The national parks authority is equipping its ranger posts with flying-wing surveillance drones, to find poachers by day and night.
The posts have no runway, and two rangers must be able to work the aircraft alone.

1. It carries our two cameras, looking straight down and shielded from dust. Daylight camera: 42 mm square, 62 mm deep with its lens, 110 g, 1/4-20 socket in the middle of its back. Thermal camera: 45 mm square, 62 mm deep, 112 g, four M2 threads on a 32 mm square. The rated payload is 0.5 kg, cameras included.
2. It flies for one hour on a charge. Our chargers take 14.8 V four-cell lithium polymer batteries.
3. It takes off below 4 kg with the full payload; our flight permit ends there.
4. The span is at most 2.4 m. Taken apart, each piece fits a case of 1,200 x 900 x 300 mm. Putting the wing together takes one screwdriver.
5. It launches from our bungee, which pulls with 100 N through a steel ring 30 mm across. The ring must fall off by itself.
6. It lands on grass or gravel, sinking at up to 2 m/s, without harm to cameras or propeller.
7. It stands a 4 g pull-up at full mass.
8. It works with our ground stations: video at 5.8 GHz, telemetry at 868 MHz, control at 2.4 GHz. The links must hold while it flies level and far away.
9. A ranger can cut the motor's power from outside, with the controls still alive.
10. A post can replace a damaged wing or wing tip from stock.
11. We need 1,000 a year, at a middle price. Posts will lose some aircraft, so neither a toy nor a precision instrument will do.
12. The maker builds model aircraft in series. It has moulds made outside and assembles with hand tools; it has no laminators and no paint shop.

## Design

## What bungee, gravel and the pull-up ask

I plan on 3.0 kg flying mass and check the structure at 3.5 kg.

- **Pull-up.** 3.5 kg x 9.81 x 4 = 137 N. Each wing panel has about a third of the 0.76 m² of area, so 45 N. I size for 51 N, acting 400 mm out along the spar.
- **Launch.** 100 N on 3.0 kg gives 33 m/s². The 880 g battery then pushes back with 29 N. With a lift coefficient of 0.8 the aircraft stalls near 9.6 m/s at 3.5 kg. That takes 161 J, or 3.2 m of pull at a mean of 50 N.
- **Landing.** The belly meets the ground at 2 m/s, with lenses looking through it.

## Where to cut the aircraft, and where to put the propeller

| Choice | Taken | Alternative | Why it loses |
|---|---|---|---|
| Pieces for the case | Body 410 mm wide and two panels | Two halves | Each half, 1,060 x 998 mm, fits the case only aslant, and the cut runs through the equipment bay |
| Airframe | Solid bead foam, 30 kg/m³, about 0.8 kg | Glass laminate | 1.6 m² of skin at 0.5 mm weighs 1.4 kg, and the maker has no laminators |
| Propeller | Behind the tail | In the nose | The motor would meet the gravel first |
| Landing | On the belly, blades folded | Wheels | The shaft lies 68 mm above the ground and the blades reach 165 mm, so the legs need about 100 mm, and gravel catches them |
| Elevon hinge | Five pinned nylon points | Thin foam web | The bead mould doesn't fill a web thin enough to bend |

## Carrying lift through a foam wing

Foam gives the shape; carbon tubes carry the bending. A 10 x 8 mm spar runs aslant through each panel. Its worst section is at the spar rib, 168 mm out: 51 N x 232 mm / 58 mm³ = 204 MPa.

Two joiners, 12 and 10 mm across, pass through the body in bonded sleeves. The lift acts behind the rear one. If the ribs shared nothing, that tube would take 61 N x 374 mm / 58 mm³ = 390 MPa. Carbon tube of this kind stands 600 MPa or more. The ribs bring the real stress down.

A plywood tongue and one M4 screw from below hold each panel. Sponge buffers in the sleeves centre the joiners and give way, so that the panels always seat.

## Elevons instead of a tail

Both elevons move together for pitch and against each other for roll. Each is 490 mm long and about 55 mm deep. Full dynamic pressure at 25 m/s over all of it asks for 383 Pa x 0.027 m² x 27 mm = 0.28 N m.

The servo gives 0.45 N m stalled and 0.2 N m rated. Its 16 mm arm drives a 24 mm horn, so the elevon gets 0.68 N m peak and 0.30 N m rated in neutral. At ±30° the ratio rises from 1.5 to about 2. The rod carries 0.45 N m / 16 mm = 28 N in neutral and up to 44 N at ±30°, and two hinge points flank the horn to take it.

## A propeller that gets out of the way

Cruise is put at 110 W. Even at 5,000 rpm that is 0.21 N m, against the motor's 0.49 N m rated and 0.68 N m peak. Thrust goes from the bell's shoulder through the rear 685 bearing into the stator. A cross plate and a plywood mount pass it to the foam tail.

The controller brakes the motor and the blades fold aft. At 9,000 rpm each blade pulls with about 740 N. Over the pivot eye's 38 mm² that is 20 MPa. A slit collet grips the plain 5 mm shaft.

The open blades reach 165 - 68 = 97 mm below the belly. The autopilot must therefore lock the motor; this software isn't in the model yet. The lock is to hold until the autopilot has felt more than 15 m/s² ahead for 0.2 s, the airspeed has passed 11 m/s, 15% above the stall, within 2 s of that, and the pull ahead has then been gone for 0.3 s. Held nose up, the aircraft feels only 9.8 m/s². In 0.3 s the ring falls 0.44 m, clear of the blades, and even slowing by 4 m/s² costs only 1.2 of the 1.4 m/s above the stall. At 3.5 kg the bungee starts with 100 / 3.5 = 29 m/s², and 11 m/s takes 212 J, or 4.2 m of pull at a mean of 50 N. The lock closes again when airspeed and speed over the ground have both stayed below 5 m/s for 1 s, or at once on a command from the ground station, and holds until the next launch. A wind above 5 m/s on the nose keeps the airspeed up after landing, so a ranger must then send the command before going near.

## Camera windows 21 mm above the gravel

The cameras hang from a sprung bracket, above a glass and a germanium window in a well. The lenses have 8 mm to the windows. Rubber stops lie 3 mm under the bracket's feet; I estimate that a 2 m/s landing with 0.5 kg uses 5.8 mm. A film skid surrounds the well, whose rear is ramped so that it doesn't scoop.

The motor's cooling air passes the cameras, and the video transmitter's fan draws in more. Windows alone would leave both inlets open to the dust, 36 x 20 and 28 x 28 mm. A 6 mm pad of filter fleece covers each, 44 x 28 and 36 x 36 mm. At the pads the ducts have widened by 1 mm, so the fleece laps them by about 3.5 mm all round. The pads stick on ledges sunk in the belly, and a ranger can peel them off from below to change them. The air's outlet round the motor has no fleece.

The launch hook sits in its own well, 46 mm wide at the top, so that the 30 mm ring lies free. Bending at its M5 thread is 100 N x 8 mm / 6.4 mm³ = 125 MPa; 304 steel yields at about 205 MPa. The toe ends 6.5 mm above the belly.

## Materials and processes at 1,000 a year

| Pieces | Material | Process | What it asks of the shape |
|---|---|---|---|
| Shells, hatch, panels, covers, elevons, winglets | Foam | Steam moulding, some drilled | Draft, pockets open along the pull |
| Ribs, tongues, mounts, trays, plates | Plywood | Laser; tongues also milled | Flat outlines, sheets of 1.5, 3 and 6 mm |
| Skid, servo covers, hatch tab | PET | Die cutting | Flat film; the tab is folded |
| Camera bracket | Aluminium 5052-H32 | Laser, bending | One sheet thickness |
| Cross plate | Aluminium 6061-T6 | Laser, countersinking | Flat |
| Collet, yoke | Aluminium 7075-T6 | Turning; milling | Collet from bar, yoke from block |
| Backplate | Aluminium 6061-T6 | Turning, milling | Cone and driving slot |
| Blades, horns | PA6-GF30 | Injection moulding | Slides for cross holes |
| Horn backplates, spinner | PA6; ASA | Injection moulding | Straight pull |
| Hook, pushrods | Stainless steel 304 | Wire forming, threading | Round wire |
| Power board | FR4 | Etched, placed | Four layers |

Carbon tubes, motor, servos, battery, radios, sensors, filters and fasteners are bought.

## Power and radio leads

The battery holds 14.8 V x 10 Ah = 148 Wh. Current runs through the power board's shunt, 60 A of fuses, the outside arming plug and a 60 A controller; the peak is 48 A. The 5, 6 and 12 V converters branch off ahead of the motor fuses. Pulling the plug, or a short in the drive, therefore leaves the controls alive.

Each link has an upright dipole in a foam socket, so that its nulls point up and down. They stand 60 mm or more from the carbon sleeves. Hoses join a nose pitot and two flank ports to the airspeed sensor.

## Closing the body last

Skid, filters, hook and windows go into the lower shell first, then tray, deck, radios, sleeves and motor. The upper shell is glued on over them. Battery and heavy plugs stay within reach under a magnetic hatch. The battery can move 24 mm forward, which shifts the balance point by 880 x 24 / 3,000 = 7 mm.

## Check against the brief

| Need | Verdict |
|---|---|
| Cameras, 0.5 kg | View and payload met: both look down, and 278 g is left beside them. Dust to be tested: windows close the well, and fleece laps the cooling inlet and the video transmitter's vent by 3.5 mm all round; the outlet round the motor stays open. Before release, the dust that still gets in and the temperatures of motor, controller and transmitter must be measured with the fleece in place |
| One hour | To be tested: 148 Wh x 0.8 / 110 W = 65 min, but the 110 W is an estimate. For one hour, motor and electronics together may draw at most 118 W, of which the electronics take about 12 W; this must be measured in flight with full payload |
| Below 4 kg | To be weighed: I estimate about 3.5 kg with full payload |
| Span 2.4 m | Met: 2.12 m |
| Case | Met: body 967 x 410 mm and about 165 mm high, with blades folded aft; panel with winglet about 892 x 730 x 230 mm |
| One screwdriver | Met: one screw per panel |
| Bungee | To be tested, with the ring's release: the hook carries 100 N by calculation. The authority must still tell us whether its bungee gives the 212 J for 11 m/s |
| Landing at 2 m/s | To be tested: the lenses keep about 2 mm by estimate, and the motor must be stopped and the blades folded before touchdown |
| 4 g | To be load-tested: spar and joiners hold by calculation |
| Radio links | Bands met; range to be tested |
| Motor cut-off | Met: arming plug on the crown |
| Replacement | Met: a panel on one screw, a winglet on two |
| Middle price | Not costed: pieces, moulds and assembly must be priced at 1,000 a year |
| 1,000 a year, hand assembly | Met in method: moulded or cut pieces, joined by glue and screws |
| Two rangers, no runway | Bungee and belly landing need no runway; a field trial with two rangers must show the handling |

Some weak spots stay open. Both servos share one supply and one board plug, so one fault there can stop both elevons: each servo needs its own converter and plug. The motor is open to dust, and a dust run must show whether its bearings need seals. It may start only when the aircraft is clear of the ground, since the open blades reach below the belly. They could also cut a ranger, so the autopilot must lock the motor until the aircraft flies and again after landing; in wind above 5 m/s the second lock needs a ranger's command, and a sign of landing that wind can't hide has yet to be worked out. Before release, launch trials must prove the lock, and that the ring clears the blades. The elevon hinges are glued, so a post changes the whole panel.

design.py (build123d, millimetres) builds the pieces and their assembly, and ends with product, the parts list, where each made piece names the folder of its shop programs. Its other words: bodies: what moves as one, the first standing still; joins: how the copies of a body hold; joints: a tree, each at 0 in the pose drawn; holds_by: the pair that keeps a setting, or hand, or load; stops: copies that meet at the end of a range; loops: pins that close a linkage; cables: drawn only; order: each copy with the way it comes from, and how far; show: about six seconds of the product at work; yearly: how many are made in a year; spec: the ratings, loads, sizes and flows of such a product; drives: what moves each axis; tools: tool points with their payload; balances: it walks, flies, swims or balances. Part 1 of 3:

FILE: design.py
"""Flying-wing surveillance drone of moulded foam: pusher propeller, two elevons, two cameras.

Airframe axes: x along the left wing, y aft from the nose, z up from the chord plane."""

import math
from functools import cache

from build123d import *


# ---------------------------------------------------------------- skin
ROOT_X, ROOT_GAP, ROOT_CROWN = 205, 0.2, 700
BODY_ROWS = [  # x, leading edge, trailing edge, crown, belly, half thickness of the trailing edge, pod (1) or wing (0)
    (0, 0, 803, 94, 76, 36, 1.0),
    (25, 5, 802, 91, 75, 33, 1.0),
    (50, 24, 790, 83, 71, 15, 1.0),
    (80, 68, 763, 70, 61, 2.5, 0.85),
    (115, 144, 742, 52, 42, 1.5, 0.45),
    (150, 217, 730, 40, 27, 1.5, 0.1),
    (180, 255, 727, 35, 21, 1.5, 0.0),
    (210, 274, 727, 34, 20, 1.5, 0.0),
]
WING_ROWS = [  # x, leading edge, trailing edge, crown, belly
    (200, 269, 727, 34, 20), (300, 323, 731, 31, 18), (400, 378, 744, 28, 16), (510, 437, 765, 25, 14), (1016, 712, 900, 14, 8)]
TIP_ROWS = [  # the same, along the upturned tip and the winglet
    (0, 712, 900, 14, 8), (18, 725, 905, 13, 8), (35, 747, 913, 10, 8), (57, 769, 925, 8, 7), (140, 824, 961, 6, 6), (226, 880, 998, 4, 4)]
BEND_X, BEND_R, SEAM_ANGLE, WINGLET_ANGLE, WINGLET_TOP = WING_ROWS[-1][0], 36, 55, 92, 205
SEAM = BEND_R * math.radians(SEAM_ANGLE)
WASHOUT, EDGE = 2, 1.5  # degrees at the tip; half of the trailing edge
WING_TOP, WING_BOTTOM = (2.2, 2.95, 2.95, 0.95), (3.3, 2.1, 2.1, 3.1)  # reflexed section
POD_TOP, POD_BOTTOM = (2.4, 2.7, 2.6, 2.7), (3.0, 2.4, 2.5, 2.5)
DRAFT, GLUE = 2, 0.1
# All foam pieces are solid EPO bead foam, expanded to 30 kg/m3, with walls of about 12 mm or more round the bay.

# ---------------------------------------------------------------- body
NOSE_RECESS_W, NOSE_RECESS_Y, NOSE_RECESS_Z = 42, 48, 24
NOSE_HOLE_Y, NOSE_HOLE_D, NOSE_HOLE_DEPTH = 32, 7, 15  # in the recess's floor, for a forward camera that isn't carried
# The pitot's mouth is the nose's stagnation point, and a flush static port lies low on each flank, where incidence hardly changes the pressure:
# from 2 to 10 degrees they give 0.96 to 0.98 of the airspeed, and the autopilot's one factor corrects that
PITOT_Z, PITOT_D, BARB_L = -6, 6, 6
STATIC_AT, STATIC_SWEEP, STATIC_DIP, STATIC_D, STATIC_L, STATIC_RUN = (86, 88, -19), 26, 21, 5, 10, 42
GPS_Y, GPS_W, GPS_H, GPS_Z, GPS_LEAD = 260, 44, 11, 76, 14
ARM_Y, ARM_D, ARM_Z, ARM_NECK, ARM_NECK_L = 660, 20, 58, 15, 20
HATCH = [(44, 104), (62, 200), (62, 450), (46, 632)]  # half outline
OPENING = [(37, 116), (54, 202), (54, 449), (39, 612)]
HATCH_ROOM, HATCH_ROOM_Z = [(38, 170), (46, 220), (46, 450), (38, 530)], 60
LEDGE_Z, LEDGE_T, HATCH_GAP, HATCH_BOSS, HATCH_BOSS_Y = 44, 10, 0.6, (30, 20), 132
HATCH_BEVEL, HATCH_BEVEL_Y = 12, OPENING[0][1] + 2  # under its nose, so that it tilts up on the ledge's lip
HATCH_TONGUE, HATCH_TONGUE_Y, HATCH_TONGUE_TOP = (30, 38), 125, LEDGE_Z - LEDGE_T - 0.3
TAB_W, TAB_T, TAB_GLUED, TAB_FREE, TAB_R, TAB_FOLD, TAB_CORNER, TAB_Z = 16, 0.25, 18, 13, 0.5, 96, 4, 68.3  # the hatch's pull tab lies flat on the skin
MAGNET_X, MAGNET_Y, MAGNET_D, MAGNET_H = 20, 622, 10, 3
BAY_FRONT, BELLY_Z, FLOOR_Z, SIDE_Z, SHOULDER_Z, SIDE_ROOF_Z, ROOF_Z = 62, -68, -25, -16, -9, 24, LEDGE_Z - LEDGE_T
BAYS = [  # half outline, floor, roof: the main bay, the radios' side bays and the shoulders
    ([(32, BAY_FRONT), (54, 86), (68, 125), (68, 545), (44, 656), (26, 731)], FLOOR_Z, ROOF_Z),
    ([(60, 112), (86, 140), (125, 250), (125, 515), (104, 550)], SIDE_Z, SIDE_ROOF_Z),
    ([(118, 230), (160, 310), (160, 478)], SHOULDER_Z, 16)]
BUMPER, BUMPER_Y, BUMPER_Z = (56, 16), 97, -2  # a foam block ahead of the battery; it carries the static line's tee
PEGS, PEG_D, PEG_H = [(52, 48), (42, 760)], 8, 6
INLET_Y, INLET_W, INLET_L = 74, 36, 20  # cooling air
TUNNEL = 50  # the motor lies in the tail

# ---------------------------------------------------------------- wing joint and spars
JOINERS = [(415, 12, 370), (565, 10, 370)]  # y, outside diameter, half length
TUBE_WALL, SLEEVE_OVER, SLEEVE_PLAY = 1, 1, 0.2
BUFFER_L = 8  # sponge rubber in each wing sleeve's end centres the joiner, and gives 3 so that the panel seats
SPAR_FROM, SPAR_SWEEP, SPAR_L, SPAR_D, SPAR_BORE = (208, 445), 22, 830, 10, 8  # 200 MPa at 4 g, as in the rear joiner
PLY, THIN_PLY, THICK_PLY = 3, 1.5, 6
RIB_OFFSET, RIB_Y0, RIB_Y1, RIB_Z0, RIB_Z1 = 9, 400, 578, -10, 14
SPAR_RIB_X, SPAR_RIB_LEAD = 364, 546  # this rib and the root rib pass the spar's moment on to the sleeves
TONGUE_Y, TONGUE_W, TONGUE_X0, TONGUE_HEAD, TONGUE_PLAY, TONGUE_SLOT = 500, 22, 168, (9, 32), 0.6, 2
TONGUE_Z, TONGUE_HEEL = -THICK_PLY / 2 - PLY, ROOT_X + RIB_OFFSET + PLY / 2
TONGUE_LEAD, TONGUE_RAMP = 0.8, 30  # depth and angle of the lead-in on both faces of its nose, which slides under the nut plate
NUT_PLATE, WING_NUT_D = (25, 36), 5
WING_SCREW_X = ROOT_X - RIB_OFFSET - PLY / 2 - NUT_PLATE[0] / 2  # the nut plate butts on the body's root rib
TONGUE_NOSE = TONGUE_X0 - WING_SCREW_X
LEAD_Y, LEAD_GROOVE, PLUG_W, PLUG_H, PLUG_L, SERVO_PLUG_X = 535, 4.4, 11, 6, 18, -66
PLUG_WINDOW = (PLUG_W + 0.4, PLUG_H + 0.4)  # in every rib, so that the finished servo lead passes with its plugs on
COVER = [(195, 388), (386, 388), (386, 497), (992, 742), (992, 781), (660, 647), (622, 705), (512, 675), (420, 592), (195, 592)]
TIP_SCREWS, TIP_RISE = (790, 832), 1  # along the seam, and above its chord
TIP_NUT_D, TIP_NUT_L, TIP_NUT_FLANGE = 4, 2.5, 10  # a blind nut: its four prongs bite into the winglet's plywood, and take the screw's torque
NUT_HOLE = (TIP_NUT_FLANGE + 0.5, 2)

# ---------------------------------------------------------------- elevons
ELEVON_X0, ELEVON_X1, END_GAP = 510, 1000, 4
HORN_AT, HINGE_SWEEP = (600, 733, 7.7), 15.5
HINGE_GAP, BEVEL, LAND, THROW = 1.6, 32, 1, 30
HINGE_POINTS, LEG_D, LEG_L, KNUCKLE, KNUCKLE_NOTCH = (-22, 22, 145, 265, 385), 3, 19, 3.4, (4.4, 7)  # along the hinge, from the horn
PANEL_DIP, ELEVON_DIP, LEG_HOLE = 10, 16, (LEG_D + GLUE, LEG_L + 0.5)  # the legs slope down into the foam
HORN_R, HORN_T, HORN_Y, HORN_BASE, HORN_SCREW_X = 24, 2, 20, (18, 14), 5.5
HORN_SEAT, BACKPLATE_SEAT, BOSS_D, HORN_WEB = -8.5, -2.5, 4.6, 3.2
STIFFENER, STIFFENER_AT = (380, 1, 3), (205, 25, -6.8)
ROD_SPAN, SERVO_ARM, ROD_D, PIN_D = 72, 16, 2, 2
CLEVIS_FORK, CLEVIS_L, CLEVIS_W, ROD_GRIP = 12, 21, 5.4, 6
SERVO_L, SERVO_T, SERVO_H, SERVO_SHAFT, SERVO_TOP, SERVO_EAR = 30, 13, 30, 7.5, 5, 5
SERVO_COVER, SERVO_COVER_T, SERVO_COVER_CORNER = (84, 46), 0.5, 3

# ---------------------------------------------------------------- drive; heights are along the shaft, from the mount's rear face
MOUNT_Y, MOUNT_W, MOUNT_H, MOUNT_NUT_D = 744, 66, 62, 4.4
CROSS_T, CROSS_ARM, CROSS_SCREW, MOTOR_PCD, PHASE_R = 3, 11, 18, 25, 17
MOTOR_SCREWS = [(s * MOTOR_PCD / math.sqrt(8), k * MOTOR_PCD / math.sqrt(8)) for s in (1, -1) for k in (1, -1)]
M3_CLOSE, M3_CLEAR, M3_SINK, M4_CLEAR, MOUTH = 3.2, 3.4, 6.7, 4.5, 0.4  # MOUTH: the lead-in of a bore
CAN_D, CAN_FROM, CAN_TO, SHAFT_D, SHAFT_END = 42, 13, 53, 5, 76
BEARINGS_AT = (CROSS_T, 41)
COLLET_FROM, CONE_L, CONE_D, STEM_D, COLLET_TO, COLLET_BORE, SLIT, SLIT_L = 62, 11, 12, 8, 99, 16, 0.8, 14
PLATE_FROM, YOKE_Z, SPINNER_D, SPIGOT_H = 65, 77, 42, 2
YOKE_L, YOKE_W, YOKE_T, PIVOT_R = 56, 14, 9, 23.5
PIVOT_L, PIVOT_SHANK = 20, 13  # blade and both cheeks bear on the screw's plain shank: a blade's 740 N bend it to 500 MPa at most, and it yields at 1,100
ROOT_W, ROOT_L, PIVOT_D, BLADE_PITCH, HEEL_PLAY, FOLD = 8, 7.5, 3, 203, 0.15, (-3.5, 92)  # folding blades 13 x 8 inches, 8 mm root, 3 mm pivot
BLADE_ROWS = [(30.5, 7.7, 3.85), (33, 8.6, 3.3), (36, 11.5, 2.5), (39, 14.5, 2.1), (46, 19.5, 1.95), (70, 26, 1.8), (100, 26, 1.5), (130, 21, 1.2), (155, 13, 0.9), (165, 7, 0.7)]  # radius, chord, half thickness
NECK_L, TWIST_L = 14, 26  # over these the square root flows into the aerofoil, and into its twist
FLUTE, FLUTE_FROM, FLUTE_WEB = (11.5, 2.6), 3.1, 3  # the neck keeps the pivot eye's 38 mm2: 20 MPa at 9,000 rpm
SPINNER_L, SPINNER_WALL, NOTCH_H = 42, 1.5, 15

# ---------------------------------------------------------------- equipment
SEAT_Z = FLOOR_Z - PLY  # tray and deck lie flush in the floor
TRAY = [(42, 106), (42, 294), (55, 307), (55, 410)]
DECK = [(55, 423), (55, 478), (40, 492), (40, 600), (35, 654)]
BATTERY, BATTERY_Y, BATTERY_PAD = (65, 168, 40), 129, (50, 150, 2.5)  # the launch presses it on its stop; to balance lighter cameras it sticks on the pad up to 24 further forward
BATTERY_Z, BATTERY_END = FLOOR_Z + BATTERY_PAD[2], BATTERY_Y + BATTERY[1]
STRAPS_Y, STRAP_W, STRAP_T = (165, 250), 20, 1.5
STRAP_X, STOP_W, STOP_H, STOP_TAB = BATTERY[0] / 2 + STRAP_T / 2, 60, 20, 12
HOOK_Y, HOOK_PLATE, HOOK_SEAT, HOOK_D, HOOK_DROP, HOOK_R, HOOK_TOE = 138, (42, 70), -46, 5, 17, 8, 12
HOOK_MID, HOOK_TOP = HOOK_Y + 15, HOOK_SEAT + PLY + 9
HOOK_WELL = [(46, 50, 192), (50, 46, 234)]  # width, front and rear, at its top and at the belly: a ring of 30 lies free in it, and the toe stays above its rim
CAMERAS_Y, CAMERA_W, CAMERA_H, LENS_D, LENS_L = (329, 379), (42, 45), 40, 29, 22
THERMAL_SCREWS, DAYLIGHT_SOCKET = 16, (-13, 10)
BRACKET_T, BRACKET_R, BRACKET_W, BRACKET_Z, BRACKET_FOOT, BRACKET_CORNER = 1.5, 1.5, 52, 24, 52, 4
BRACKET_Y, BRACKET_L, BRACKET_NOTCH = sum(CAMERAS_Y) / 2, 96, (39, 56)
BUMP_STOP, BUMP_STOP_X = (9, 40, 9), 34  # rubber, 3 under each of the bracket's feet: a landing at 2 m/s with the full load ends with the lenses 2 above their windows
WINDOW_Z, WINDOW_PLATE, WINDOW_HOLE, WINDOW_D, WINDOW_T = -46, (52, 102), 33, 37, 1.5  # the windows lie 21 above the ground, and 8 below the lenses
CAMERA_WELL = [(42, 308, 400), (54, 302, 432)]  # its rear is a ramp, which doesn't scoop
PILOT_BALL, CAMERA_BALL = (10, 10, 5, 0.8), (14, 12, 7, 1.6)  # diameter, height, neck, wall: 31 Hz under the autopilot, 25 Hz under the cameras; the shaft turns at 80 to 150
STUD_L, STANDOFF_H = 6, 8
CAMERA_DAMPERS = [(s * 44, BRACKET_Y + k * 38) for s in (1, -1) for k in (1, -1)]
PILOT, PILOT_Y, PILOT_PLATE = (82, 50, 16), 451, (108, 54)
PILOT_DAMPERS = [(s * 47, PILOT_Y + k * 20) for s in (1, -1) for k in (1, -1)]
BOARD, BOARD_Y, BOARD_T, BOARD_CORNER, BOARD_HOLE_D = (80, 76), 519, 1.6, 3, 3.2
BOARD_HOLES = [(s * 31, k * 33) for s in (1, -1) for k in (1, -1)]
STANDOFFS, BOARD_Z = [(x, BOARD_Y + y) for x, y in BOARD_HOLES], FLOOR_Z + STANDOFF_H
BOARD_PLUG_X, BOARD_PLUGS = -36, {"video": -25.4, "logic": -15.3, "signals": -3.2, "servos": 9.9, "throttle": 22}  # JST PH, each with another number of pins
XT60_AT, XT60_PITCH, XT60_PIN, XT60_H, XT60_GRIP = {"battery": (17, -27), "motor": (17, 24)}, 7.2, 3.5, 15, 10
PACK_PLUG_AT, BALANCE_AT = (42, 380, 31), (-15, 276, 27)  # where the battery's own leads end
SOCKET_H = 3
ESC, ESC_X, ESC_Y = (30, 60, 13), -18, 620  # its motor end lies forward, so that all plugs lie under the hatch
PHASE_PITCH, PHASE_Z, LINK_Z, BULLET_Y, BULLET_D, BULLET_L = 8, 8, 23, 590, 6, 24
SKID, SKID_Y, SKID_T, SKID_CORNER = (84, 226), 349, 0.5, 36
SKID_WINDOW, SKID_WINDOW_Y, WELL_CORNER = (56, 132), 367, 18
VIDEO_AT, TELEMETRY_AT, RECEIVER_AT = (-96, 340), (-94, 452), (96, 340)
VIDEO_PLATE, VIDEO_FINS, FAN, VENT = (52, 42), 8, (25, 7), 28  # the transmitter's fan draws outside air up through a vent in the belly
FILTER_LAP, FILTER_T = 4, 6  # fleece over both air openings, on ledges sunk in the belly
FILTERS = {"inlet": (0, INLET_Y, INLET_W + 2 * FILTER_LAP, INLET_L + 2 * FILTER_LAP, -37), "vent": (*VIDEO_AT, VENT + 2 * FILTER_LAP, VENT + 2 * FILTER_LAP, -32)}  # x, y, width, length, ledge
RADIOS, JACK_IN, JACK_L = {"video": (40, 26, 10), "telemetry": (44, 26, 11), "receiver": (40, 22, 9)}, 6, 10  # width, length, height; the aerial jacks
# Each link has an upright dipole, whose nulls point up and down. It stands in sockets in the foam, 60 or more from the carbon sleeves; the video's reaches below the battery's level.
# The receiver's second lies along the span, and hears what comes from straight below
AERIAL_X, AERIALS_Y, AERIAL_FEED, AERIAL_TAIL, AERIAL_MOUTH, COAX_D = 88, (275, 495), (8, 8, 10), 9, 10, 1.8
AERIALS = {"video": (6, 43, 0), "telemetry": (4, 36, 36), "receiver": (3, 31, 31)}  # diameter, and length below and above the feed
FEEDS = {"video": (-AERIAL_X, AERIALS_Y[0], SIDE_Z + VIDEO_FINS + RADIOS["video"][2] / 2), "telemetry": (-AERIAL_X, AERIALS_Y[1], 3), "receiver": (AERIAL_X, AERIALS_Y[1], 3)}
UPRIGHT_AERIALS, LEVEL_FEED = [(FEEDS[name], size) for name, size in AERIALS.items()], (AERIAL_X, AERIALS_Y[0], SIDE_Z + AERIAL_FEED[1] / 2)
COMPASS_AT, AIRSPEED_AT, NIPPLE_PITCH = (-147, 455), (52, 152), 8


# ================================================================ curves and bodies
def between(rows, x):
    """The row at x, on smooth curves through the rows that never overshoot them."""
    rates = [[(v - u) / (b[0] - a[0]) for u, v in zip(a, b)] for a, b in zip(rows, rows[1:])]
    slopes = [rates[0], *([2 * p * q / (p + q) if p * q > 0 else 0 for p, q in zip(a, b)] for a, b in zip(rates, rates[1:])), rates[-1]]
    k = max(0, min(sum(r[0] <= x for r in rows) - 1, len(rows) - 2))
    h = rows[k + 1][0] - rows[k][0]
    t = (x - rows[k][0]) / h
    return [(1 + 2 * t) * (1 - t) ** 2 * a + t * (1 - t) ** 2 * h * p + t * t * (3 - 2 * t) * b + t * t * (t - 1) * h * q
            for a, b, p, q in zip(rows[k], rows[k + 1], slopes[k], slopes[k + 1])]


def ordinate(u, shape):
    """Height of a section at the fraction u of its chord; 1 at the crest."""
    a, b, c, d = shape
    return math.sqrt(u) * (1 - u) * (a * (1 - u) ** 3 + 3 * b * u * (1 - u) ** 2 + 3 * c * u * u * (1 - u) + d * u ** 3)


def profile(lead, trail, crown, belly, edge=EDGE, pod=0.0, twist=0.0):
    """Points of an aerofoil: from the trailing edge along the belly, round the nose and back over the crown."""
    points = []
    for k in range(-12, 13):
        u = 1 - math.cos(k * math.pi / 24)
        side, high, wing, full = (1, crown, WING_TOP, POD_TOP) if k > 0 else (-1, belly, WING_BOTTOM, POD_BOTTOM)
        z = side * ((high - 0.4 * edge) * ((1 - pod) * ordinate(u, wing) + pod * ordinate(u, full)) + edge * u)
        points.append((lead + u * (trail - lead), z + (u - 0.4) * (trail - lead) * math.tan(math.radians(twist))))
    return points


def lofted(sections):
    """A smooth solid through (plane, profile) sections; the trailing edge is slightly crowned, for draft."""
    wires = []
    for plane, flat in sections:
        points = [plane.from_local_coords(p) for p in flat]
        heel = (points[0] + points[-1]) / 2 + plane.x_dir * (0.1 + (points[0] - points[-1]).length / 24)
        wires.append(Wire([Edge.make_spline(points, parameters=list(range(len(points)))),
                           Edge.make_spline([points[-1], heel, points[0]], parameters=[0, 1, 2])]))
    return Solid.make_loft(wires)


def station(x, z=0, lean=0):
    a = math.radians(lean)
    return Plane((x, 0, z), (0, 1, 0), (math.cos(a), 0, math.sin(a)))


def wing_section(x):
    return station(x), profile(*between(WING_ROWS, x)[1:], twist=WASHOUT * (x - WING_ROWS[0][0]) / (BEND_X - WING_ROWS[0][0]))


def tip_section(s):
    angle = min(math.degrees(s / BEND_R), WINGLET_ANGLE)
    a, straight = math.radians(angle), s - BEND_R * math.radians(angle)
    plane = station(BEND_X + BEND_R * math.sin(a) + straight * math.cos(a), BEND_R * (1 - math.cos(a)) + straight * math.sin(a), angle)
    return plane, profile(*between(TIP_ROWS, s)[1:], twist=WASHOUT * (1 - angle / WINGLET_ANGLE))


def blade_section(r):
    _, chord, half = between(BLADE_ROWS, r)
    neck, blend = (t * t * (3 - 2 * t) for t in (min((r - BLADE_ROWS[0][0]) / length, 1) for length in (NECK_L, TWIST_L)))
    angle, camber = math.atan(BLADE_PITCH / (2 * math.pi * r)) * blend, 0.45 * blend
    plane = Plane((r - PIVOT_R, 0, 0), (0, -math.cos(angle), math.sin(angle)), (1, 0, 0))
    foil = profile(-chord / 2, chord / 2, half * (1 + camber), half * (1 - camber), edge=0.3 + 0.2 * half, pod=1)
    square = [math.copysign(half * max(1 - abs(2 * y / chord) ** 3, 0.4 * (y > 0)) ** (1 / 3), z) for y, z in foil]
    return plane, [(y, neck * z + (1 - neck) * full) for (y, z), full in zip(foil, square)]


WING_SECTIONS = [wing_section(x) for x in (200, 250, 300, 355, 415, 480, 550, 625, 700, 775, 845, 900, 942, 973, 994, 1008)] + [tip_section(s) for s in (2, 10, 17, 24, 30, 36)]
WINGLET_SECTIONS = [tip_section(s) for s in (33, 40, 48, 57, 68, 81, 96, 113, 131, 150, 169, 188, 207, TIP_ROWS[-1][0])]
BLADE_SECTIONS = [blade_section(r) for r in (30.5, 33, 36, 39, 43, 48, 54, 61, 69, 78, 88, 100, 115, 130, 143, 153, 160, BLADE_ROWS[-1][0])]
SEAM_PLANE, SEAM_PROFILE = tip_section(SEAM)
HINGE = Pos(HORN_AT) * Rot(0, 0, HINGE_SWEEP)  # x along the hinge, outward; y aft
SPAR = Pos(SPAR_FROM) * Rot(0, 0, SPAR_SWEEP)
SERVO_AT = Vector(0, -ROD_SPAN, SERVO_ARM - HORN_R)
SERVO_MID = (-SERVO_TOP - SERVO_H / 2, SERVO_AT.Y - SERVO_SHAFT + SERVO_L / 2)
SERVO_FLOOR = SERVO_AT.Z - SERVO_T / 2
SERVO_PLUG = HINGE * Pos(SERVO_PLUG_X, SERVO_AT.Y, -HORN_AT[2])
LEAD_WAY = [Vector(ROOT_X + PLUG_L, LEAD_Y), Vector(442, 552), *((SERVO_PLUG * Pos(-PLUG_L - x, 0)).position for x in (22, 0))]
STATIC_PORTS = [Pos(s * STATIC_AT[0], *STATIC_AT[1:]) * Rot(0, 0, -s * STATIC_SWEEP) * Rot(0, -s * (90 - STATIC_DIP), 0) for s in (1, -1)]  # z into the skin
PITOT = Pos(0, 0, PITOT_Z) * Rot(-90, 0, 0)
AIR_HOLES = [(PITOT, PITOT_D + GLUE, BAY_FRONT + 1), *((port, STATIC_D + GLUE, STATIC_RUN - BARB_L) for port in STATIC_PORTS)]  # place, diameter, depth


@cache
def body_skin():
    rows = [(-r[0], *r[1:]) for r in BODY_ROWS[:0:-1]] + BODY_ROWS
    xs = [BODY_ROWS[-1][0] * (0.72 * k / 17 + 0.28 * (k / 17) ** 3) for k in range(-17, 18)]
    return lofted([(station(x), profile(*between(rows, x)[1:])) for x in xs])


@cache
def wing_skin():
    return lofted(WING_SECTIONS)


def both(half):
    """A symmetric outline from its half, which runs aft."""
    return half + [(-x, y) for x, y in half[::-1]]


def oblong(x, y, w, length):
    return [(x - w / 2, y - length / 2), (x + w / 2, y - length / 2), (x + w / 2, y + length / 2), (x - w / 2, y + length / 2)]


def inset(points, by):
    """An anticlockwise outline, moved inward."""
    ways = [(Vector(b) - Vector(a)).normalized() for a, b in zip(points, points[1:] + points[:1])]
    moved = [Vector(p) + Vector(0, 0, 1).cross(u + v) * (by / (1 + u.dot(v))) for p, u, v in zip(points, ways[-1:] + ways, ways)]
    return [(p.X, p.Y) for p in moved]


def pocket(points, r, z0, z1, lean=DRAFT):
    """A drafted prism with round corners, of the given outline at z0; it narrows toward z1."""
    way = Vector(0, 0, z1 - z0).normalized()
    with BuildPart() as p:
        with BuildSketch(Plane.XY.offset(z0)) as s:
            Polygon(*points, align=None)
            if r:
                fillet(s.vertices(), r)
        extrude(amount=abs(z1 - z0), dir=way)
        draft(p.faces().sort_by(Axis.Z)[1:-1], Plane((0, 0, z0), z_dir=way), lean)
    return p.part


def well(sizes, top, r):
    """A recess in the belly; sizes: its width, front and rear at its top, and just under the belly."""
    with BuildPart() as p:
        for (w, front, rear), z in zip(sizes, (top, BELLY_Z - 1)):
            with BuildSketch(Plane.XY.offset(z)):
                with Locations((0, (front + rear) / 2)):
                    RectangleRounded(w, rear - front, r)
        loft(ruled=True)
    return p.part


def peg(x, y, d, z0, z1, lean=DRAFT):
    """A drafted round pin, d across at z0."""
    h = abs(z1 - z0)
    return Solid.make_cone(d / 2, d / 2 - h * math.tan(math.radians(lean)), h, Plane((x, y, z0), (0, 1, 0), (0, 0, z1 - z0)))


def pegs(x, *sizes):
    return [peg(x, *sizes), peg(-x, *sizes)]


def rod(a, b, d):
    a, b = Vector(a), Vector(b)
    return Solid.make_cylinder(d / 2, (b - a).length, Plane(a, (0, 0, 1) if abs((b - a).Z) < 1e-6 else (0, 1, 0), b - a))


def block(x0, x1, y0, y1, z0, z1):
    return Solid.make_box(abs(x1 - x0), y1 - y0, z1 - z0, Plane((min(x0, x1), y0, z0)))


def root_trim(side):
    """What lies beyond a root face, which is crowned for draft; side 1 is outboard of it."""
    x = ROOT_X - side * ROOT_GAP
    sag = 60 ** 2 / (2 * ROOT_CROWN)
    with BuildPart() as p:
        with BuildSketch(Plane.XZ.offset(-200)):
            with BuildLine():
                ThreePointArc((x - side * sag, -60), (x, 0), (x - side * sag, 60))
                Polyline((x - side * sag, 60), (x + side * 30, 60), (x + side * 30, -60), (x - side * sag, -60))
            make_face()
        extrude(amount=600, dir=(0, 1, 0))
    return p.part


def paired(solids):
    return [*solids, *(s.mirror(Plane.YZ) for s in solids)]


# ================================================================ foam mouldings
@cache
def body_blank():
    with BuildPart() as p:
        add(body_skin())
        add(paired([root_trim(1)]), mode=Mode.SUBTRACT)
    return p.part


def bays(up):
    """The room for the equipment in the upper shell (up = 1) or the lower (up = -1)."""
    return [pocket(both(outline), 10, 0, roof if up > 0 else floor) for outline, floor, roof in BAYS]


def rib_slot(x, thick, up):
    return pocket(oblong(x, (RIB_Y0 + RIB_Y1) / 2, thick + 0.5, RIB_Y1 - RIB_Y0 + 1), 0, 0, (RIB_Z1 if up > 0 else RIB_Z0) + up * GLUE, 0.5)


def plug_notch(up):
    return pocket(oblong(ROOT_X, LEAD_Y, 2 * PLUG_L + 2, PLUG_W + 0.4), 0, 0, up * PLUG_H / 2)


def shell_seats(up):
    """Grooves and slots that lie half in the upper shell and half in the lower."""
    return [pocket(oblong(0, MOUNT_Y + 30, TUNNEL + 2, 100), 0, 0, up * TUNNEL / 2),
            pocket(oblong(0, MOUNT_Y - THICK_PLY / 2, MOUNT_W + 1.2, THICK_PLY + 0.7), 0, 0, up * (MOUNT_H / 2 + GLUE), 0.5),
            *(rod((-ROOT_X - 5, y, 0), (ROOT_X + 5, y, 0), d + SLEEVE_OVER + GLUE) for y, d, _ in JOINERS),
            *paired([plug_notch(up), rib_slot(ROOT_X - RIB_OFFSET, PLY, up), rod((100, LEAD_Y, 0), (ROOT_X, LEAD_Y, 0), LEAD_GROOVE + 1),
                     pocket(oblong(WING_SCREW_X, TONGUE_Y, NUT_PLATE[0] + 0.5, NUT_PLATE[1] + 0.5), 0, 0, up * (THICK_PLY / 2 + GLUE))])]


def upper_recesses():
    neck, head = ARM_NECK / 2 + GLUE, ARM_D / 2 + GLUE
    return [pocket(both(HATCH), 20, LEDGE_Z, 100, -DRAFT), pocket(oblong(0, NOSE_RECESS_Y - 25, NOSE_RECESS_W, 50), 5, NOSE_RECESS_Z, 60, -5),
            peg(0, NOSE_HOLE_Y, NOSE_HOLE_D, NOSE_RECESS_Z + 1, NOSE_RECESS_Z - NOSE_HOLE_DEPTH),
            Pos(0, ARM_Y) * turned([(0, ROOF_Z - 1), (neck, ROOF_Z - 1), (neck + 0.25, ARM_Z), (head, ARM_Z), (head + 0.8, 80), (0, 80)]),
            *pegs(MAGNET_X, MAGNET_Y, MAGNET_D + GLUE, LEDGE_Z - MAGNET_H, LEDGE_Z + 1, -1)]


def upper_seats():
    return [*bays(1), pocket(both(OPENING), 14, ROOF_Z - 1, LEDGE_Z + 1), *shell_seats(1), *pegs(WING_SCREW_X, TONGUE_Y, 17, 0, THICK_PLY),
            *(socket for x, y in PEGS for socket in pegs(x, y, PEG_D + 0.3, 0, PEG_H + 1)),
            *(peg(x, y, AERIAL_MOUTH, SIDE_ROOF_Z - 1, z + above + 2, 5) for (x, y, z), (_, _, above) in UPRIGHT_AERIALS if z + above > SIDE_ROOF_Z)]


@cache
def make_upper_shell():
    with BuildPart() as p:
        add(body_blank())
        split(bisect_by=Plane.XY, keep=Keep.TOP)
        add(upper_recesses(), mode=Mode.SUBTRACT)
        add(upper_seats(), mode=Mode.SUBTRACT)
    return p.part


def tongue_channel(x0, x1, w, play):
    return pocket(oblong((x0 + x1) / 2, TONGUE_Y, x1 - x0, w + 1), 0, 0, TONGUE_Z - play)


def seat(outline, z):
    """A recess that locates a plywood plate, whose underside is at z."""
    return pocket(inset(outline, -0.3), 0, z, z + PLY + 1, -DRAFT)


def lower_seats():
    """The bay, the plates' seats, room under them for straps, dampers and nuts, and the aerials' sockets."""
    return [*bays(-1), *shell_seats(-1), *paired([tongue_channel(TONGUE_X0 - 3, ROOT_X + 5, TONGUE_W, TONGUE_PLAY)]),
            seat(both(TRAY), SEAT_Z), seat(both(DECK), SEAT_Z), seat(oblong(*VIDEO_AT, *VIDEO_PLATE), SIDE_Z - PLY),
            pocket(inset(oblong(0, BRACKET_Y, *WINDOW_PLATE), -0.3), 3, WINDOW_Z, FLOOR_Z, -1),
            *(pocket(oblong(0, y, 2 * STRAP_X + 8, STRAP_W + 4), 2, SEAT_Z + 1, SEAT_Z - STRAP_T - 1) for y in STRAPS_Y),
            *(peg(x, y, 13, SEAT_Z + 1, SEAT_Z - 5) for x, y in CAMERA_DAMPERS + PILOT_DAMPERS + STANDOFFS),
            *(peg(x, y, d + GLUE, z - below, SIDE_Z + 1, -0.5) for (x, y, z), (d, below, _) in UPRIGHT_AERIALS)]


def lower_windows():
    return [pocket(oblong(0, INLET_Y, INLET_W, INLET_L), 6, FLOOR_Z + 1, BELLY_Z, -DRAFT),
            *(pocket(inset(oblong(x, y, w, length), -0.3), 0, z, BELLY_Z, -DRAFT) for x, y, w, length, z in FILTERS.values()),
            well(CAMERA_WELL, WINDOW_Z + 1, WELL_CORNER), well(HOOK_WELL, HOOK_SEAT, 5),
            pocket(inset(oblong(0, HOOK_MID, *HOOK_PLATE), -0.3), 5, HOOK_SEAT + PLY, HOOK_SEAT - 1, -DRAFT), peg(0, HOOK_Y, 13, HOOK_SEAT, HOOK_TOP + 1),
            pocket(oblong(*VIDEO_AT, VENT, VENT), 3, SIDE_Z - 1, BELLY_Z, -DRAFT),
            *paired([pocket(oblong(WING_SCREW_X, TONGUE_Y, 12, 12), 4, TONGUE_Z, -26, -DRAFT)])]


@cache
def lower_moulding():
    with BuildPart() as p:
        add(body_blank())
        split(bisect_by=Plane.XY, keep=Keep.BOTTOM)
        split(bisect_by=Plane.XY.offset(BELLY_Z), keep=Keep.TOP)
        add(lower_seats(), mode=Mode.SUBTRACT)
        add(lower_windows(), mode=Mode.SUBTRACT)
        add(pocket(oblong(0, BUMPER_Y, *BUMPER), 3, FLOOR_Z, BUMPER_Z))
        add([pin for x, y in PEGS for pin in pegs(x, y, PEG_D, 0, PEG_H)])
    return p.part


@cache
def make_lower_shell():
    with BuildPart() as p:
        add(lower_moulding())
        add([place * drilled(d, depth) for place, d, depth in AIR_HOLES], mode=Mode.SUBTRACT)
    return p.part


@cache
def hatch_plug():
    """The hatch before the skin trims it."""
    with BuildPart() as p:
        add(pocket(inset(both(HATCH), HATCH_GAP), 20, LEDGE_Z, 100, -DRAFT))
        add(pocket(both(HATCH_ROOM), 14, LEDGE_Z, HATCH_ROOM_Z), mode=Mode.SUBTRACT)
        add(Pos(0, HATCH_BEVEL_Y, LEDGE_Z) * Rot(-HATCH_BEVEL, 0, 0) * block(-70, 70, -30, 10, -10, 0), mode=Mode.SUBTRACT)
        add(pocket(oblong(0, HATCH_BOSS_Y, *HATCH_BOSS), 0, HATCH_TONGUE_TOP, LEDGE_Z + 1, -DRAFT))  # carries the tongue
        add([peg(0, GPS_Y + GPS_LEAD, 10, HATCH_ROOM_Z - 1, GPS_Z + 1), *pegs(MAGNET_X, MAGNET_Y, MAGNET_D + 0.2, LEDGE_Z, LEDGE_Z + MAGNET_H, 1)], mode=Mode.SUBTRACT)
    return p.part


def gps_recess():
    return pocket(oblong(0, GPS_Y, GPS_W + 3, GPS_W + 3), 5, GPS_Z, 100, -5)


@cache
def make_hatch():
    with BuildPart() as p:
        add(body_skin())
        add(hatch_plug(), mode=Mode.INTERSECT)
        add(gps_recess(), mode=Mode.SUBTRACT)
    return p.part


def hinge_cut(points, x0, x1):
    """A prism along the hinge, of an outline given across it, between two chordwise planes."""
    with BuildPart() as p:
        with BuildSketch(Plane(HINGE * Plane.YZ.offset(-160).location)):
            Polygon(*points, align=None)
        extrude(amount=640, dir=Plane(HINGE).x_dir)
        add(block(x0, x1, 600, 1100, -60, 60), mode=Mode.INTERSECT)
    return p.part


def leg(x, dip, turn=0):
    """On the hinge's own axes: y runs along a hinge point's leg, aft into the elevon or, turned round, forward into the panel."""
    return Pos(x, 0, 0) * Rot(0, 0, turn) * Rot(-dip, 0, 0)


PANEL_LEGS = [HINGE * leg(x, PANEL_DIP, 180) for x in HINGE_POINTS]
ELEVON_LEGS = [HINGE * leg(x, ELEVON_DIP) for x in HINGE_POINTS]


def knuckle_notches():
    w, length = (v / 2 for v in KNUCKLE_NOTCH)
    return [HINGE * block(x - w, x + w, -length, length, -20, 10) for x in HINGE_POINTS]


def with_leg_holes(moulding, legs):
    with BuildPart() as p:
        add(moulding)
        add([place * Rot(-90, 0, 0) * drilled(*LEG_HOLE) for place in legs], mode=Mode.SUBTRACT)
    return p.part


def lead_groove(up):
    with BuildPart() as p:
        with BuildSketch():
            with BuildLine():
                FilletPolyline(*((point.X, point.Y) for point in LEAD_WAY), radius=5)
            trace(line_width=LEAD_GROOVE)
        extrude(amount=up * LEAD_GROOVE / 2, dir=(0, 0, 1))
    return p.part


def wing_seats(up):
    """Grooves and slots that lie half in the panel (up = 1) and half in its cover (up = -1)."""
    return [*(rod((ROOT_X - 8, y, 0), (half + BUFFER_L + 1, y, 0), d + SLEEVE_OVER + GLUE) for y, d, half in JOINERS),
            rod((SPAR * Pos(-8, 0)).position, (SPAR * Pos(SPAR_L + 1, 0)).position, SPAR_D + GLUE),
            lead_groove(up), plug_notch(up), rib_slot(ROOT_X + RIB_OFFSET, PLY, up), rib_slot(SPAR_RIB_X, THICK_PLY, up)]


def servo_pocket():
    """Case, ears, arm and plug, which reach up into the panel; and last, the cover's seat."""
    x, y, top = *SERVO_MID, SERVO_AT.Z + SERVO_T / 2
    return [HINGE * pocket(oblong(x, y, SERVO_H + 0.3, SERVO_L + 0.3), 0, top, -30, -1),
            HINGE * pocket(oblong(-SERVO_TOP - 7, y, 3, SERVO_L + 2 * SERVO_EAR + 1), 0, top - 0.5, -30, -1),
            HINGE * pocket(oblong(0, SERVO_AT.Y + 7, 12, 50), 2, top - 1, -30, -1),
            SERVO_PLUG * pocket(oblong(8, 0, 2 * PLUG_L + 17, PLUG_W + 0.3), 0, PLUG_H / 2, -20, -1),
            HINGE * pocket(oblong(-SERVO_TOP - SERVO_COVER[0] / 2, y, SERVO_COVER[0] + 1, SERVO_COVER[1] + 1), 3, SERVO_FLOOR, -30, -DRAFT)]


def tip_notches():
    return [SEAM_PLANE * block(y - 4.5, y + 4.5, -40, TIP_RISE + 4, -50, 0) for y in TIP_SCREWS]


def elevon_bay():
    return hinge_cut([(-HINGE_GAP / 2, 12), (-HINGE_GAP / 2, -30), (90, -30), (90, 12)], ELEVON_X0 - END_GAP, ELEVON_X1 + END_GAP)


def cover_seat():
    return pocket(COVER, 0, 0, -30, -DRAFT)


@cache
def panel_moulding():
    with BuildPart() as p:
        add(wing_skin())
        add([root_trim(-1), SEAM_PLANE * block(700, 960, -30, 24, -THIN_PLY, 20)], mode=Mode.SUBTRACT)
        add([elevon_bay(), *knuckle_notches()], mode=Mode.SUBTRACT)
        add([cover_seat(), *tip_notches()], mode=Mode.SUBTRACT)
        for room in servo_pocket()[:-1] + wing_seats(1):
            add(room, mode=Mode.SUBTRACT)
    return p.part


@cache
def make_left_panel():
    return with_leg_holes(panel_moulding(), PANEL_LEGS)


@cache
def cover_plug():
    """The cover before the skin trims it."""
    tongue = [tongue_channel(ROOT_X - 5, TONGUE_HEEL + 1, TONGUE_W, GLUE), tongue_channel(TONGUE_HEEL - 1, TONGUE_HEEL + TONGUE_HEAD[0] + 1, TONGUE_HEAD[1], GLUE)]
    with BuildPart() as p:
        add(pocket(inset(COVER, 2 * GLUE), 0, 0, -30, -DRAFT))
        for room in (root_trim(-1), *tongue, *wing_seats(-1)):
            add(room, mode=Mode.SUBTRACT)
    return p.part


@cache
def make_left_cover():  # closes the grooves of spar, sleeves and servo lead from below
    with BuildPart() as p:
        add(wing_skin())
        add(cover_plug(), mode=Mode.INTERSECT)
        for room in servo_pocket():
            add(room, mode=Mode.SUBTRACT)
    return p.part


def elevon_rooms():
    """Seats in the underside: the horn's, and the stiffener's slit."""
    x, y, z = STIFFENER_AT
    return [HINGE * pocket(oblong(0, HORN_Y, HORN_BASE[0] + 0.6, HORN_BASE[1] + 0.6), 0, HORN_SEAT, -20, -DRAFT),
            HINGE * pocket(oblong(x, y, STIFFENER[0] + 2, STIFFENER[1] + GLUE), 0, z + STIFFENER[2] / 2, -20, -1),
            *(HINGE * peg(s * HORN_SCREW_X, HORN_Y, BOSS_D + 0.2, BACKPLATE_SEAT + 0.5, HORN_SEAT - 1, -1) for s in (1, -1))]


@cache
def elevon_moulding():
    nose = HINGE_GAP / 2
    with BuildPart() as p:
        add(wing_skin())
        add(hinge_cut([(nose + 0.3, 8), (nose, -LAND), (nose + 20 * math.tan(math.radians(BEVEL)), -LAND - 20), (90, -LAND - 20), (90, 8)], ELEVON_X0, ELEVON_X1), mode=Mode.INTERSECT)
        add(knuckle_notches(), mode=Mode.SUBTRACT)
        add(HINGE * pocket(oblong(0, HORN_Y, HORN_BASE[0] + 0.6, HORN_BASE[1] + 0.6), 0, BACKPLATE_SEAT, 6, -DRAFT), mode=Mode.SUBTRACT)
        add(elevon_rooms(), mode=Mode.SUBTRACT)
    return p.part


@cache
def make_left_elevon():
    return with_leg_holes(elevon_moulding(), ELEVON_LEGS)


def drilled(d, depth, mouth=0):
    """A drilled hole with its point and its lead-in, along z from 0."""
    lead_in = [(d / 2 + mouth + 1, -1), (d / 2, mouth)] if mouth else [(d / 2, -1)]
    with BuildPart() as p:
        with BuildSketch(Plane.XZ):
            Polygon((0, -1), *lead_in, (d / 2, depth), (0, depth + d / 2 * math.tan(math.radians(31))), align=None)
        revolve(axis=Axis.Z)
    return p.part


@cache
def winglet_moulding():
    with BuildPart() as p:
        add(lofted(WINGLET_SECTIONS))
        split(bisect_by=Plane.XY.offset(WINGLET_TOP), keep=Keep.BOTTOM)
        add(SEAM_PLANE * block(700, 960, -30, 24, -20, PLY), mode=Mode.SUBTRACT)
    return p.part


@cache
def make_left_winglet():
    with BuildPart() as p:
        add(winglet_moulding())
        add([SEAM_PLANE.location * Pos(y, TIP_RISE, PLY) * drilled(*NUT_HOLE) for y in TIP_SCREWS], mode=Mode.SUBTRACT)
    return p.part


def other_hand(left):
    with BuildPart() as p:
        add(left)
        mirror(about=Plane.YZ, mode=Mode.REPLACE)
    return p.part


@cache
def make_right_panel():
    return other_hand(make_left_panel())


@cache
def make_right_cover():
    return other_hand(make_left_cover())


@cache
def make_right_elevon():
    return other_hand(make_left_elevon())


@cache
def make_right_winglet():
    return other_hand(make_left_winglet())


# ================================================================ plywood and film
def plan(points, r):
    with BuildSketch() as s:
        Polygon(*points, align=None)
        fillet(s.vertices(), r)
    return s.sketch


def rib_outline(x, thick):
    """A rib at x along the span: holes for both sleeves, and a slot for the spar, which crosses it aslant."""
    sweep_back = math.radians(SPAR_SWEEP)
    with BuildSketch() as s:
        with Locations(((RIB_Y0 + RIB_Y1) / 2, (RIB_Z0 + RIB_Z1) / 2)):
            RectangleRounded(RIB_Y1 - RIB_Y0, RIB_Z1 - RIB_Z0, 2)
        for y, d, _ in JOINERS:
            with Locations((y, 0)):
                Circle((d + SLEEVE_OVER + GLUE) / 2, mode=Mode.SUBTRACT)
        with Locations((SPAR_FROM[1] + (x - SPAR_FROM[0]) * math.tan(sweep_back), 0)):
            SlotOverall(SPAR_D / math.cos(sweep_back) + thick * math.tan(sweep_back) + GLUE, SPAR_D + GLUE, mode=Mode.SUBTRACT)
    return s.sketch


@cache
def make_root_rib():
    with BuildPart() as p:
        with BuildSketch():
            add(rib_outline(ROOT_X + RIB_OFFSET, PLY))
            with Locations((TONGUE_Y, TONGUE_Z + PLY / 2)):
                Rectangle(TONGUE_W + TONGUE_PLAY, PLY + TONGUE_PLAY, mode=Mode.SUBTRACT)
            with Locations((LEAD_Y, 0)):
                Rectangle(*PLUG_WINDOW, mode=Mode.SUBTRACT)
        extrude(amount=PLY)
    return p.part


@cache
def make_spar_rib():
    with BuildPart() as p:
        with BuildSketch():
            add(rib_outline(SPAR_RIB_X, THICK_PLY))
            with Locations((SPAR_RIB_LEAD, 0)):
                Rectangle(*PLUG_WINDOW, mode=Mode.SUBTRACT)
        extrude(amount=THICK_PLY)
    return p.part


def tongue_outline():
    nose, heel, w = TONGUE_NOSE, TONGUE_HEEL - WING_SCREW_X, TONGUE_W / 2
    with BuildSketch() as s:
        Polygon((nose, 4 - w), (nose + 8, -w), (heel, -w), (heel, w), (nose + 8, w), (nose, w - 4), align=None)
        with Locations((heel, 0)):
            Rectangle(*TONGUE_HEAD, align=(Align.MIN, Align.CENTER))
        SlotCenterToCenter(TONGUE_SLOT, M4_CLEAR, mode=Mode.SUBTRACT)
    return s.sketch


@cache
def make_wing_tongue():
    """The screw's slot is its origin, and takes up the foam's scatter; the head bears behind the panel's root rib."""
    ramp_end = TONGUE_NOSE + TONGUE_LEAD / math.tan(math.radians(TONGUE_RAMP))
    with BuildPart() as p:
        with BuildSketch():
            add(tongue_outline())
        extrude(amount=PLY)
        with BuildSketch(Plane.XZ):
            Polygon((TONGUE_NOSE, 0), (ramp_end, 0), (TONGUE_NOSE, TONGUE_LEAD), align=None)
            Polygon((TONGUE_NOSE, PLY), (TONGUE_NOSE, PLY - TONGUE_LEAD), (ramp_end, PLY), align=None)
        extrude(amount=TONGUE_W / 2, both=True, mode=Mode.SUBTRACT)
    return p.part


@cache
def make_nut_plate():
    with BuildPart() as p:
        with BuildSketch():
            RectangleRounded(*NUT_PLATE, 3)
            Circle((WING_NUT_D + GLUE) / 2, mode=Mode.SUBTRACT)  # M4 blind nut
        extrude(amount=THICK_PLY)
    return p.part


def tip_outline(section, hole):
    edge = [section[k] for k in (0, 2, 4, 6, 8, 9, 10, 11, 12, 13, 14, 15, 16, 18, 20, 22, 24)]
    with BuildSketch() as s:
        with BuildLine():
            for k in range(0, len(edge) - 1, 2):
                ThreePointArc(*edge[k:k + 3])
            Line(edge[-1], edge[0])
        make_face()
        with Locations(*[(y, TIP_RISE) for y in TIP_SCREWS]):
            Circle(hole / 2, mode=Mode.SUBTRACT)
    return s.sketch


@cache
def make_winglet_plate():
    """It faces the panel's tip, under the screws' heads."""
    with BuildPart() as p:
        with BuildSketch():
            add(tip_outline(SEAM_PROFILE, M3_CLOSE))
        extrude(amount=THIN_PLY)
    return p.part


@cache
def make_winglet_nut_plate():
    """It faces the winglet's root, and is thick enough for the blind nuts' prongs."""
    with BuildPart() as p:
        with BuildSketch():
            add(tip_outline(tip_section(SEAM + PLY / 2)[1], TIP_NUT_D + GLUE))
        extrude(amount=PLY)
    return p.part


@cache
def make_motor_mount():
    with BuildPart() as p:
        with BuildSketch():
            RectangleRounded(MOUNT_W, MOUNT_H, 6)
            Circle(6, mode=Mode.SUBTRACT)
            with GridLocations(2 * CROSS_SCREW, 2 * CROSS_SCREW, 2, 2):
                Circle((MOUNT_NUT_D + GLUE) / 2, mode=Mode.SUBTRACT)  # M3 blind nuts
            with PolarLocations(PHASE_R + 1, 4):
                RectangleRounded(11, 18, 3, mode=Mode.SUBTRACT)  # phase leads and cooling air
        extrude(amount=THICK_PLY)
    return p.part


@cache
def make_battery_tray():
    """Unbroken under the battery, which it shields from the launch hook's stud."""
    with BuildPart() as p:
        with BuildSketch():
            add(plan(both(TRAY), 4))
            with Locations((0, BRACKET_Y)):
                RectangleRounded(BRACKET_W + 6, BRACKET_L - 4, 8, mode=Mode.SUBTRACT)
            with Locations(*CAMERA_DAMPERS):
                Circle(CAMERA_BALL[2] / 2, mode=Mode.SUBTRACT)
            with Locations(*[(s * STRAP_X, y) for s in (1, -1) for y in STRAPS_Y]):
                Rectangle(PLY, STRAP_W + 2, mode=Mode.SUBTRACT)
            with Locations(*[(s * STOP_W / 4, BATTERY_END + PLY / 2) for s in (1, -1)]):
                Rectangle(STOP_TAB + 0.2, PLY + 0.2, mode=Mode.SUBTRACT)
        extrude(amount=PLY)
    return p.part


@cache
def make_window_plate():
    """It shuts the camera well against dirt, and carries a window under each lens."""
    with BuildPart() as p:
        with BuildSketch():
            RectangleRounded(*WINDOW_PLATE, 4)
            with Locations(*[(0, y - BRACKET_Y) for y in CAMERAS_Y]):
                Circle(WINDOW_HOLE / 2, mode=Mode.SUBTRACT)
        extrude(amount=PLY)
    return p.part


@cache
def make_transmitter_plate():
    """It keeps the heat sink off the foam; the fan hangs in its window."""
    with BuildPart() as p:
        with BuildSketch():
            RectangleRounded(*VIDEO_PLATE, 4)
            RectangleRounded(FAN[0] + 0.6, FAN[0] + 0.6, 2, mode=Mode.SUBTRACT)
        extrude(amount=PLY)
    return p.part


@cache
def make_battery_stop():
    with BuildPart() as p:
        with BuildSketch() as s:
            Rectangle(STOP_W, STOP_H, align=(Align.CENTER, Align.MIN))
            fillet(s.vertices().group_by(Axis.Y)[-1], 8)
            with GridLocations(STOP_W / 2, 0, 2, 1):
                Rectangle(STOP_TAB, 2 * PLY)
        extrude(amount=PLY)
    return p.part


@cache
def make_deck():
    with BuildPart() as p:
        with BuildSketch():
            add(plan(both(DECK), 6))
            with Locations(*PILOT_DAMPERS):
                Circle(PILOT_BALL[2] / 2, mode=Mode.SUBTRACT)
            with Locations(*STANDOFFS):
                Circle(M3_CLOSE / 2, mode=Mode.SUBTRACT)
            for y, size in ((PILOT_Y, (76, 38)), (BOARD_Y, (48, 60))):
                with Locations((0, y)):
                    RectangleRounded(*size, 10, mode=Mode.SUBTRACT)
        extrude(amount=PLY)
    return p.part


@cache
def make_autopilot_plate():
    with BuildPart() as p:
        with BuildSketch():
            RectangleRounded(*PILOT_PLATE, 6)
            with Locations(*[(x, y - PILOT_Y) for x, y in PILOT_DAMPERS]):
                Circle(PILOT_BALL[2] / 2, mode=Mode.SUBTRACT)
            RectangleRounded(52, 26, 6, mode=Mode.SUBTRACT)
        extrude(amount=THIN_PLY)
    return p.part


@cache
def make_hook_plate():
    with BuildPart() as p:
        with BuildSketch():
            RectangleRounded(*HOOK_PLATE, 5)
            with Locations((0, HOOK_Y - HOOK_MID)):
                Circle((HOOK_D + 0.3) / 2, mode=Mode.SUBTRACT)
        extrude(amount=PLY)
    return p.part

@cache
def make_hatch_tongue():
    with BuildPart() as p:
        with BuildSketch():
            RectangleRounded(*HATCH_TONGUE, 6)
        extrude(amount=PLY)
    return p.part


@cache
def make_hatch_tab():
    """Two fingers turn it up, and lift the hatch off its magnets by it. The fold begins at its origin."""
    with BuildPart() as p:
        with BuildSketch(Plane.YZ):
            with BuildLine():
                glued = Line((-TAB_GLUED, TAB_T / 2), (0, TAB_T / 2))
                fold = JernArc(glued @ 1, glued % 1, TAB_R + TAB_T / 2, TAB_FOLD)
                Line(fold @ 1, fold @ 1 + (fold % 1) * TAB_FREE)
            trace(line_width=TAB_T)
        extrude(amount=TAB_W / 2, both=True)
        across = p.edges().filter_by(lambda e: abs(e.length - TAB_T) < 1e-6).sort_by_distance((0, 0, 0))
        fillet(across[-4:], TAB_CORNER)
    return p.part


@cache
def make_servo_cover():
    with BuildPart() as p:
        with BuildSketch():
            RectangleRounded(*SERVO_COVER, SERVO_COVER_CORNER)
        extrude(amount=SERVO_COVER_T)
    return p.part


@cache
def make_belly_skid():
    """Wear film round the camera well; it takes the landing."""
    with BuildPart() as p:
        with BuildSketch():
            RectangleRounded(*SKID, SKID_CORNER)
            with Locations((0, SKID_WINDOW_Y - SKID_Y)):
                RectangleRounded(*SKID_WINDOW, WELL_CORNER, mode=Mode.SUBTRACT)
        extrude(amount=SKID_T)
    return p.part


@cache
def make_power_board():
    with BuildPart() as p:
        with BuildSketch():
            RectangleRounded(*BOARD, BOARD_CORNER)
            with Locations(*BOARD_HOLES):
                Circle(BOARD_HOLE_D / 2, mode=Mode.SUBTRACT)
            with Locations(*XT60_AT.values()):
                with GridLocations(XT60_PITCH, 0, 2, 1):
                    Circle(4.5 / 2, mode=Mode.SUBTRACT)  # XT60 pins
        extrude(amount=BOARD_T)
    return p.part


# ================================================================ metal
BRACKET_DROP = BRACKET_Z - FLOOR_Z - CAMERA_BALL[1]


@cache
def make_camera_bracket():
    """A hat section; the cameras hang from the underside of its top, which is z = 0."""
    w, z = (BRACKET_W + BRACKET_T) / 2, BRACKET_T / 2
    with BuildPart() as p:
        with BuildSketch(Plane.XZ):
            with BuildLine():
                FilletPolyline((-BRACKET_FOOT, z - BRACKET_DROP), (-w, z - BRACKET_DROP), (-w, z), (w, z), (w, z - BRACKET_DROP), (BRACKET_FOOT, z - BRACKET_DROP), radius=BRACKET_R + z)
            trace(line_width=BRACKET_T)
        extrude(amount=BRACKET_L / 2, both=True)
        fillet(p.edges().filter_by(Axis.Z).filter_by(lambda e: abs(e.center().X) > BRACKET_FOOT - 1), BRACKET_CORNER)
        with BuildSketch(Plane.XY.offset(BRACKET_T)):
            for x, y, d in bracket_holes():
                with Locations((x, y)):
                    Circle(d / 2)
            add(bracket_notches(0))
        extrude(amount=-BRACKET_DROP - BRACKET_T, mode=Mode.SUBTRACT)
    return p.part


def bracket_notches(shift):
    """They leave each foot as two lugs; in the flat blank they lie further out by shift."""
    with BuildSketch() as s:
        with GridLocations(2 * (BRACKET_NOTCH[0] + shift) + BRACKET_FOOT, 0, 2, 1):
            RectangleRounded(BRACKET_FOOT, BRACKET_NOTCH[1], BRACKET_CORNER)
    return s.sketch


def bracket_holes():
    day, thermal = (y - BRACKET_Y for y in CAMERAS_Y)
    return [(0, day, 6.6), (DAYLIGHT_SOCKET[0], day + DAYLIGHT_SOCKET[1], 10), (0, thermal, 10),  # 1/4-20 camera screw, and the two sockets
            *((s * THERMAL_SCREWS, thermal + k * THERMAL_SCREWS, 2.4) for s in (1, -1) for k in (1, -1)),
            *((x, y - BRACKET_Y, CAMERA_BALL[2]) for x, y in CAMERA_DAMPERS)]


@cache
def make_cross_plate():
    """Motor base: four M3 screws on a 25 mm circle."""
    reach = CROSS_SCREW * math.sqrt(2)
    with BuildPart() as p:
        with BuildSketch() as s:
            for angle in (45, -45):
                SlotCenterToCenter(2 * reach, CROSS_ARM, rotation=angle)
            fillet(s.vertices().sort_by_distance((0, 0))[:4], 5)
            Circle(5, mode=Mode.SUBTRACT)
            with PolarLocations(reach, 4, 45):
                Circle(M3_CLEAR / 2, mode=Mode.SUBTRACT)
        extrude(amount=CROSS_T)
        with Locations(-Plane.XY):
            with Locations(*MOTOR_SCREWS):
                CounterSinkHole(M3_CLEAR / 2, M3_SINK / 2, counter_sink_angle=90)
    return p.part


def turned(points):
    """A solid of revolution about z, from (radius, height) points."""
    with BuildPart() as p:
        with BuildSketch(Plane.XZ):
            Polygon(*points, align=None)
        revolve(axis=Axis.Z)
    return p.part


NUT_Z = YOKE_Z + YOKE_T + 1.6
RELIEF_Z, RELIEF_W, RELIEF_D = YOKE_Z + YOKE_T - 2, 2.5, 6.2
COLLET_SIDE = [(CONE_D / 2, COLLET_FROM), (CONE_D / 2, COLLET_FROM + 1), (STEM_D / 2, COLLET_FROM + CONE_L), (STEM_D / 2, RELIEF_Z),
               (RELIEF_D / 2, RELIEF_Z), (RELIEF_D / 2, RELIEF_Z + RELIEF_W), (STEM_D / 2, RELIEF_Z + RELIEF_W), (STEM_D / 2, COLLET_TO - 0.8), (STEM_D / 2 - 0.8, COLLET_TO)]
SPINNER_THREAD, SPINNER_DRILL, STEM_PITCH = 8, 10, 1.25


@cache
def make_collet():
    """The M8 nut draws its slit cone into the backplate, and so shuts it on the 5 mm motor shaft.
    The nut runs free until it seats; from there the cone holds the collet, and the yoke is held against the spanner's 6 N m."""
    with BuildPart() as p:
        add(turned([(0, COLLET_FROM), *COLLET_SIDE, (0, COLLET_TO)]))
        add(Pos(0, 0, COLLET_FROM) * drilled(SHAFT_D, COLLET_BORE, MOUTH), mode=Mode.SUBTRACT)
        add(Pos(0, 0, COLLET_TO) * Rot(180, 0, 0) * drilled(2.5, SPINNER_DRILL), mode=Mode.SUBTRACT)
        add(rod((0, 0, COLLET_TO), (0, 0, COLLET_TO - SPINNER_THREAD), 3), mode=Mode.SUBTRACT)
        with Locations((0, 0, COLLET_FROM)):
            Box(SLIT, 2 * CONE_D, 2 * SLIT_L, mode=Mode.SUBTRACT)
    return p.part


CONE_SLOPE = (CONE_D - STEM_D) / 2 / (CONE_L - 1)
PLATE_BORE, HUB_D, DISC_T, SPIGOT_D = STEM_D + 0.2, 18, 2.5, SPINNER_D - 2 * SPINNER_WALL - 0.3
CONE_MOUTH = CONE_D / 2 - CONE_SLOPE * (PLATE_FROM - COLLET_FROM - 1)
CONE_THROAT = PLATE_FROM + (CONE_MOUTH - PLATE_BORE / 2) / CONE_SLOPE
YOKE_SLOT, PLATE_TOP = YOKE_W + 0.1, YOKE_Z + SPIGOT_H
BACKPLATE_SIDE = [(HUB_D / 2 - 0.5, PLATE_FROM), (HUB_D / 2, PLATE_FROM + 0.5), (HUB_D / 2, YOKE_Z - DISC_T - 2), (HUB_D / 2 + 2, YOKE_Z - DISC_T), (SPINNER_D / 2, YOKE_Z - DISC_T),
                  (SPINNER_D / 2, YOKE_Z), (SPIGOT_D / 2, YOKE_Z), (SPIGOT_D / 2, PLATE_TOP - 0.5), (SPIGOT_D / 2 - 0.5, PLATE_TOP)]
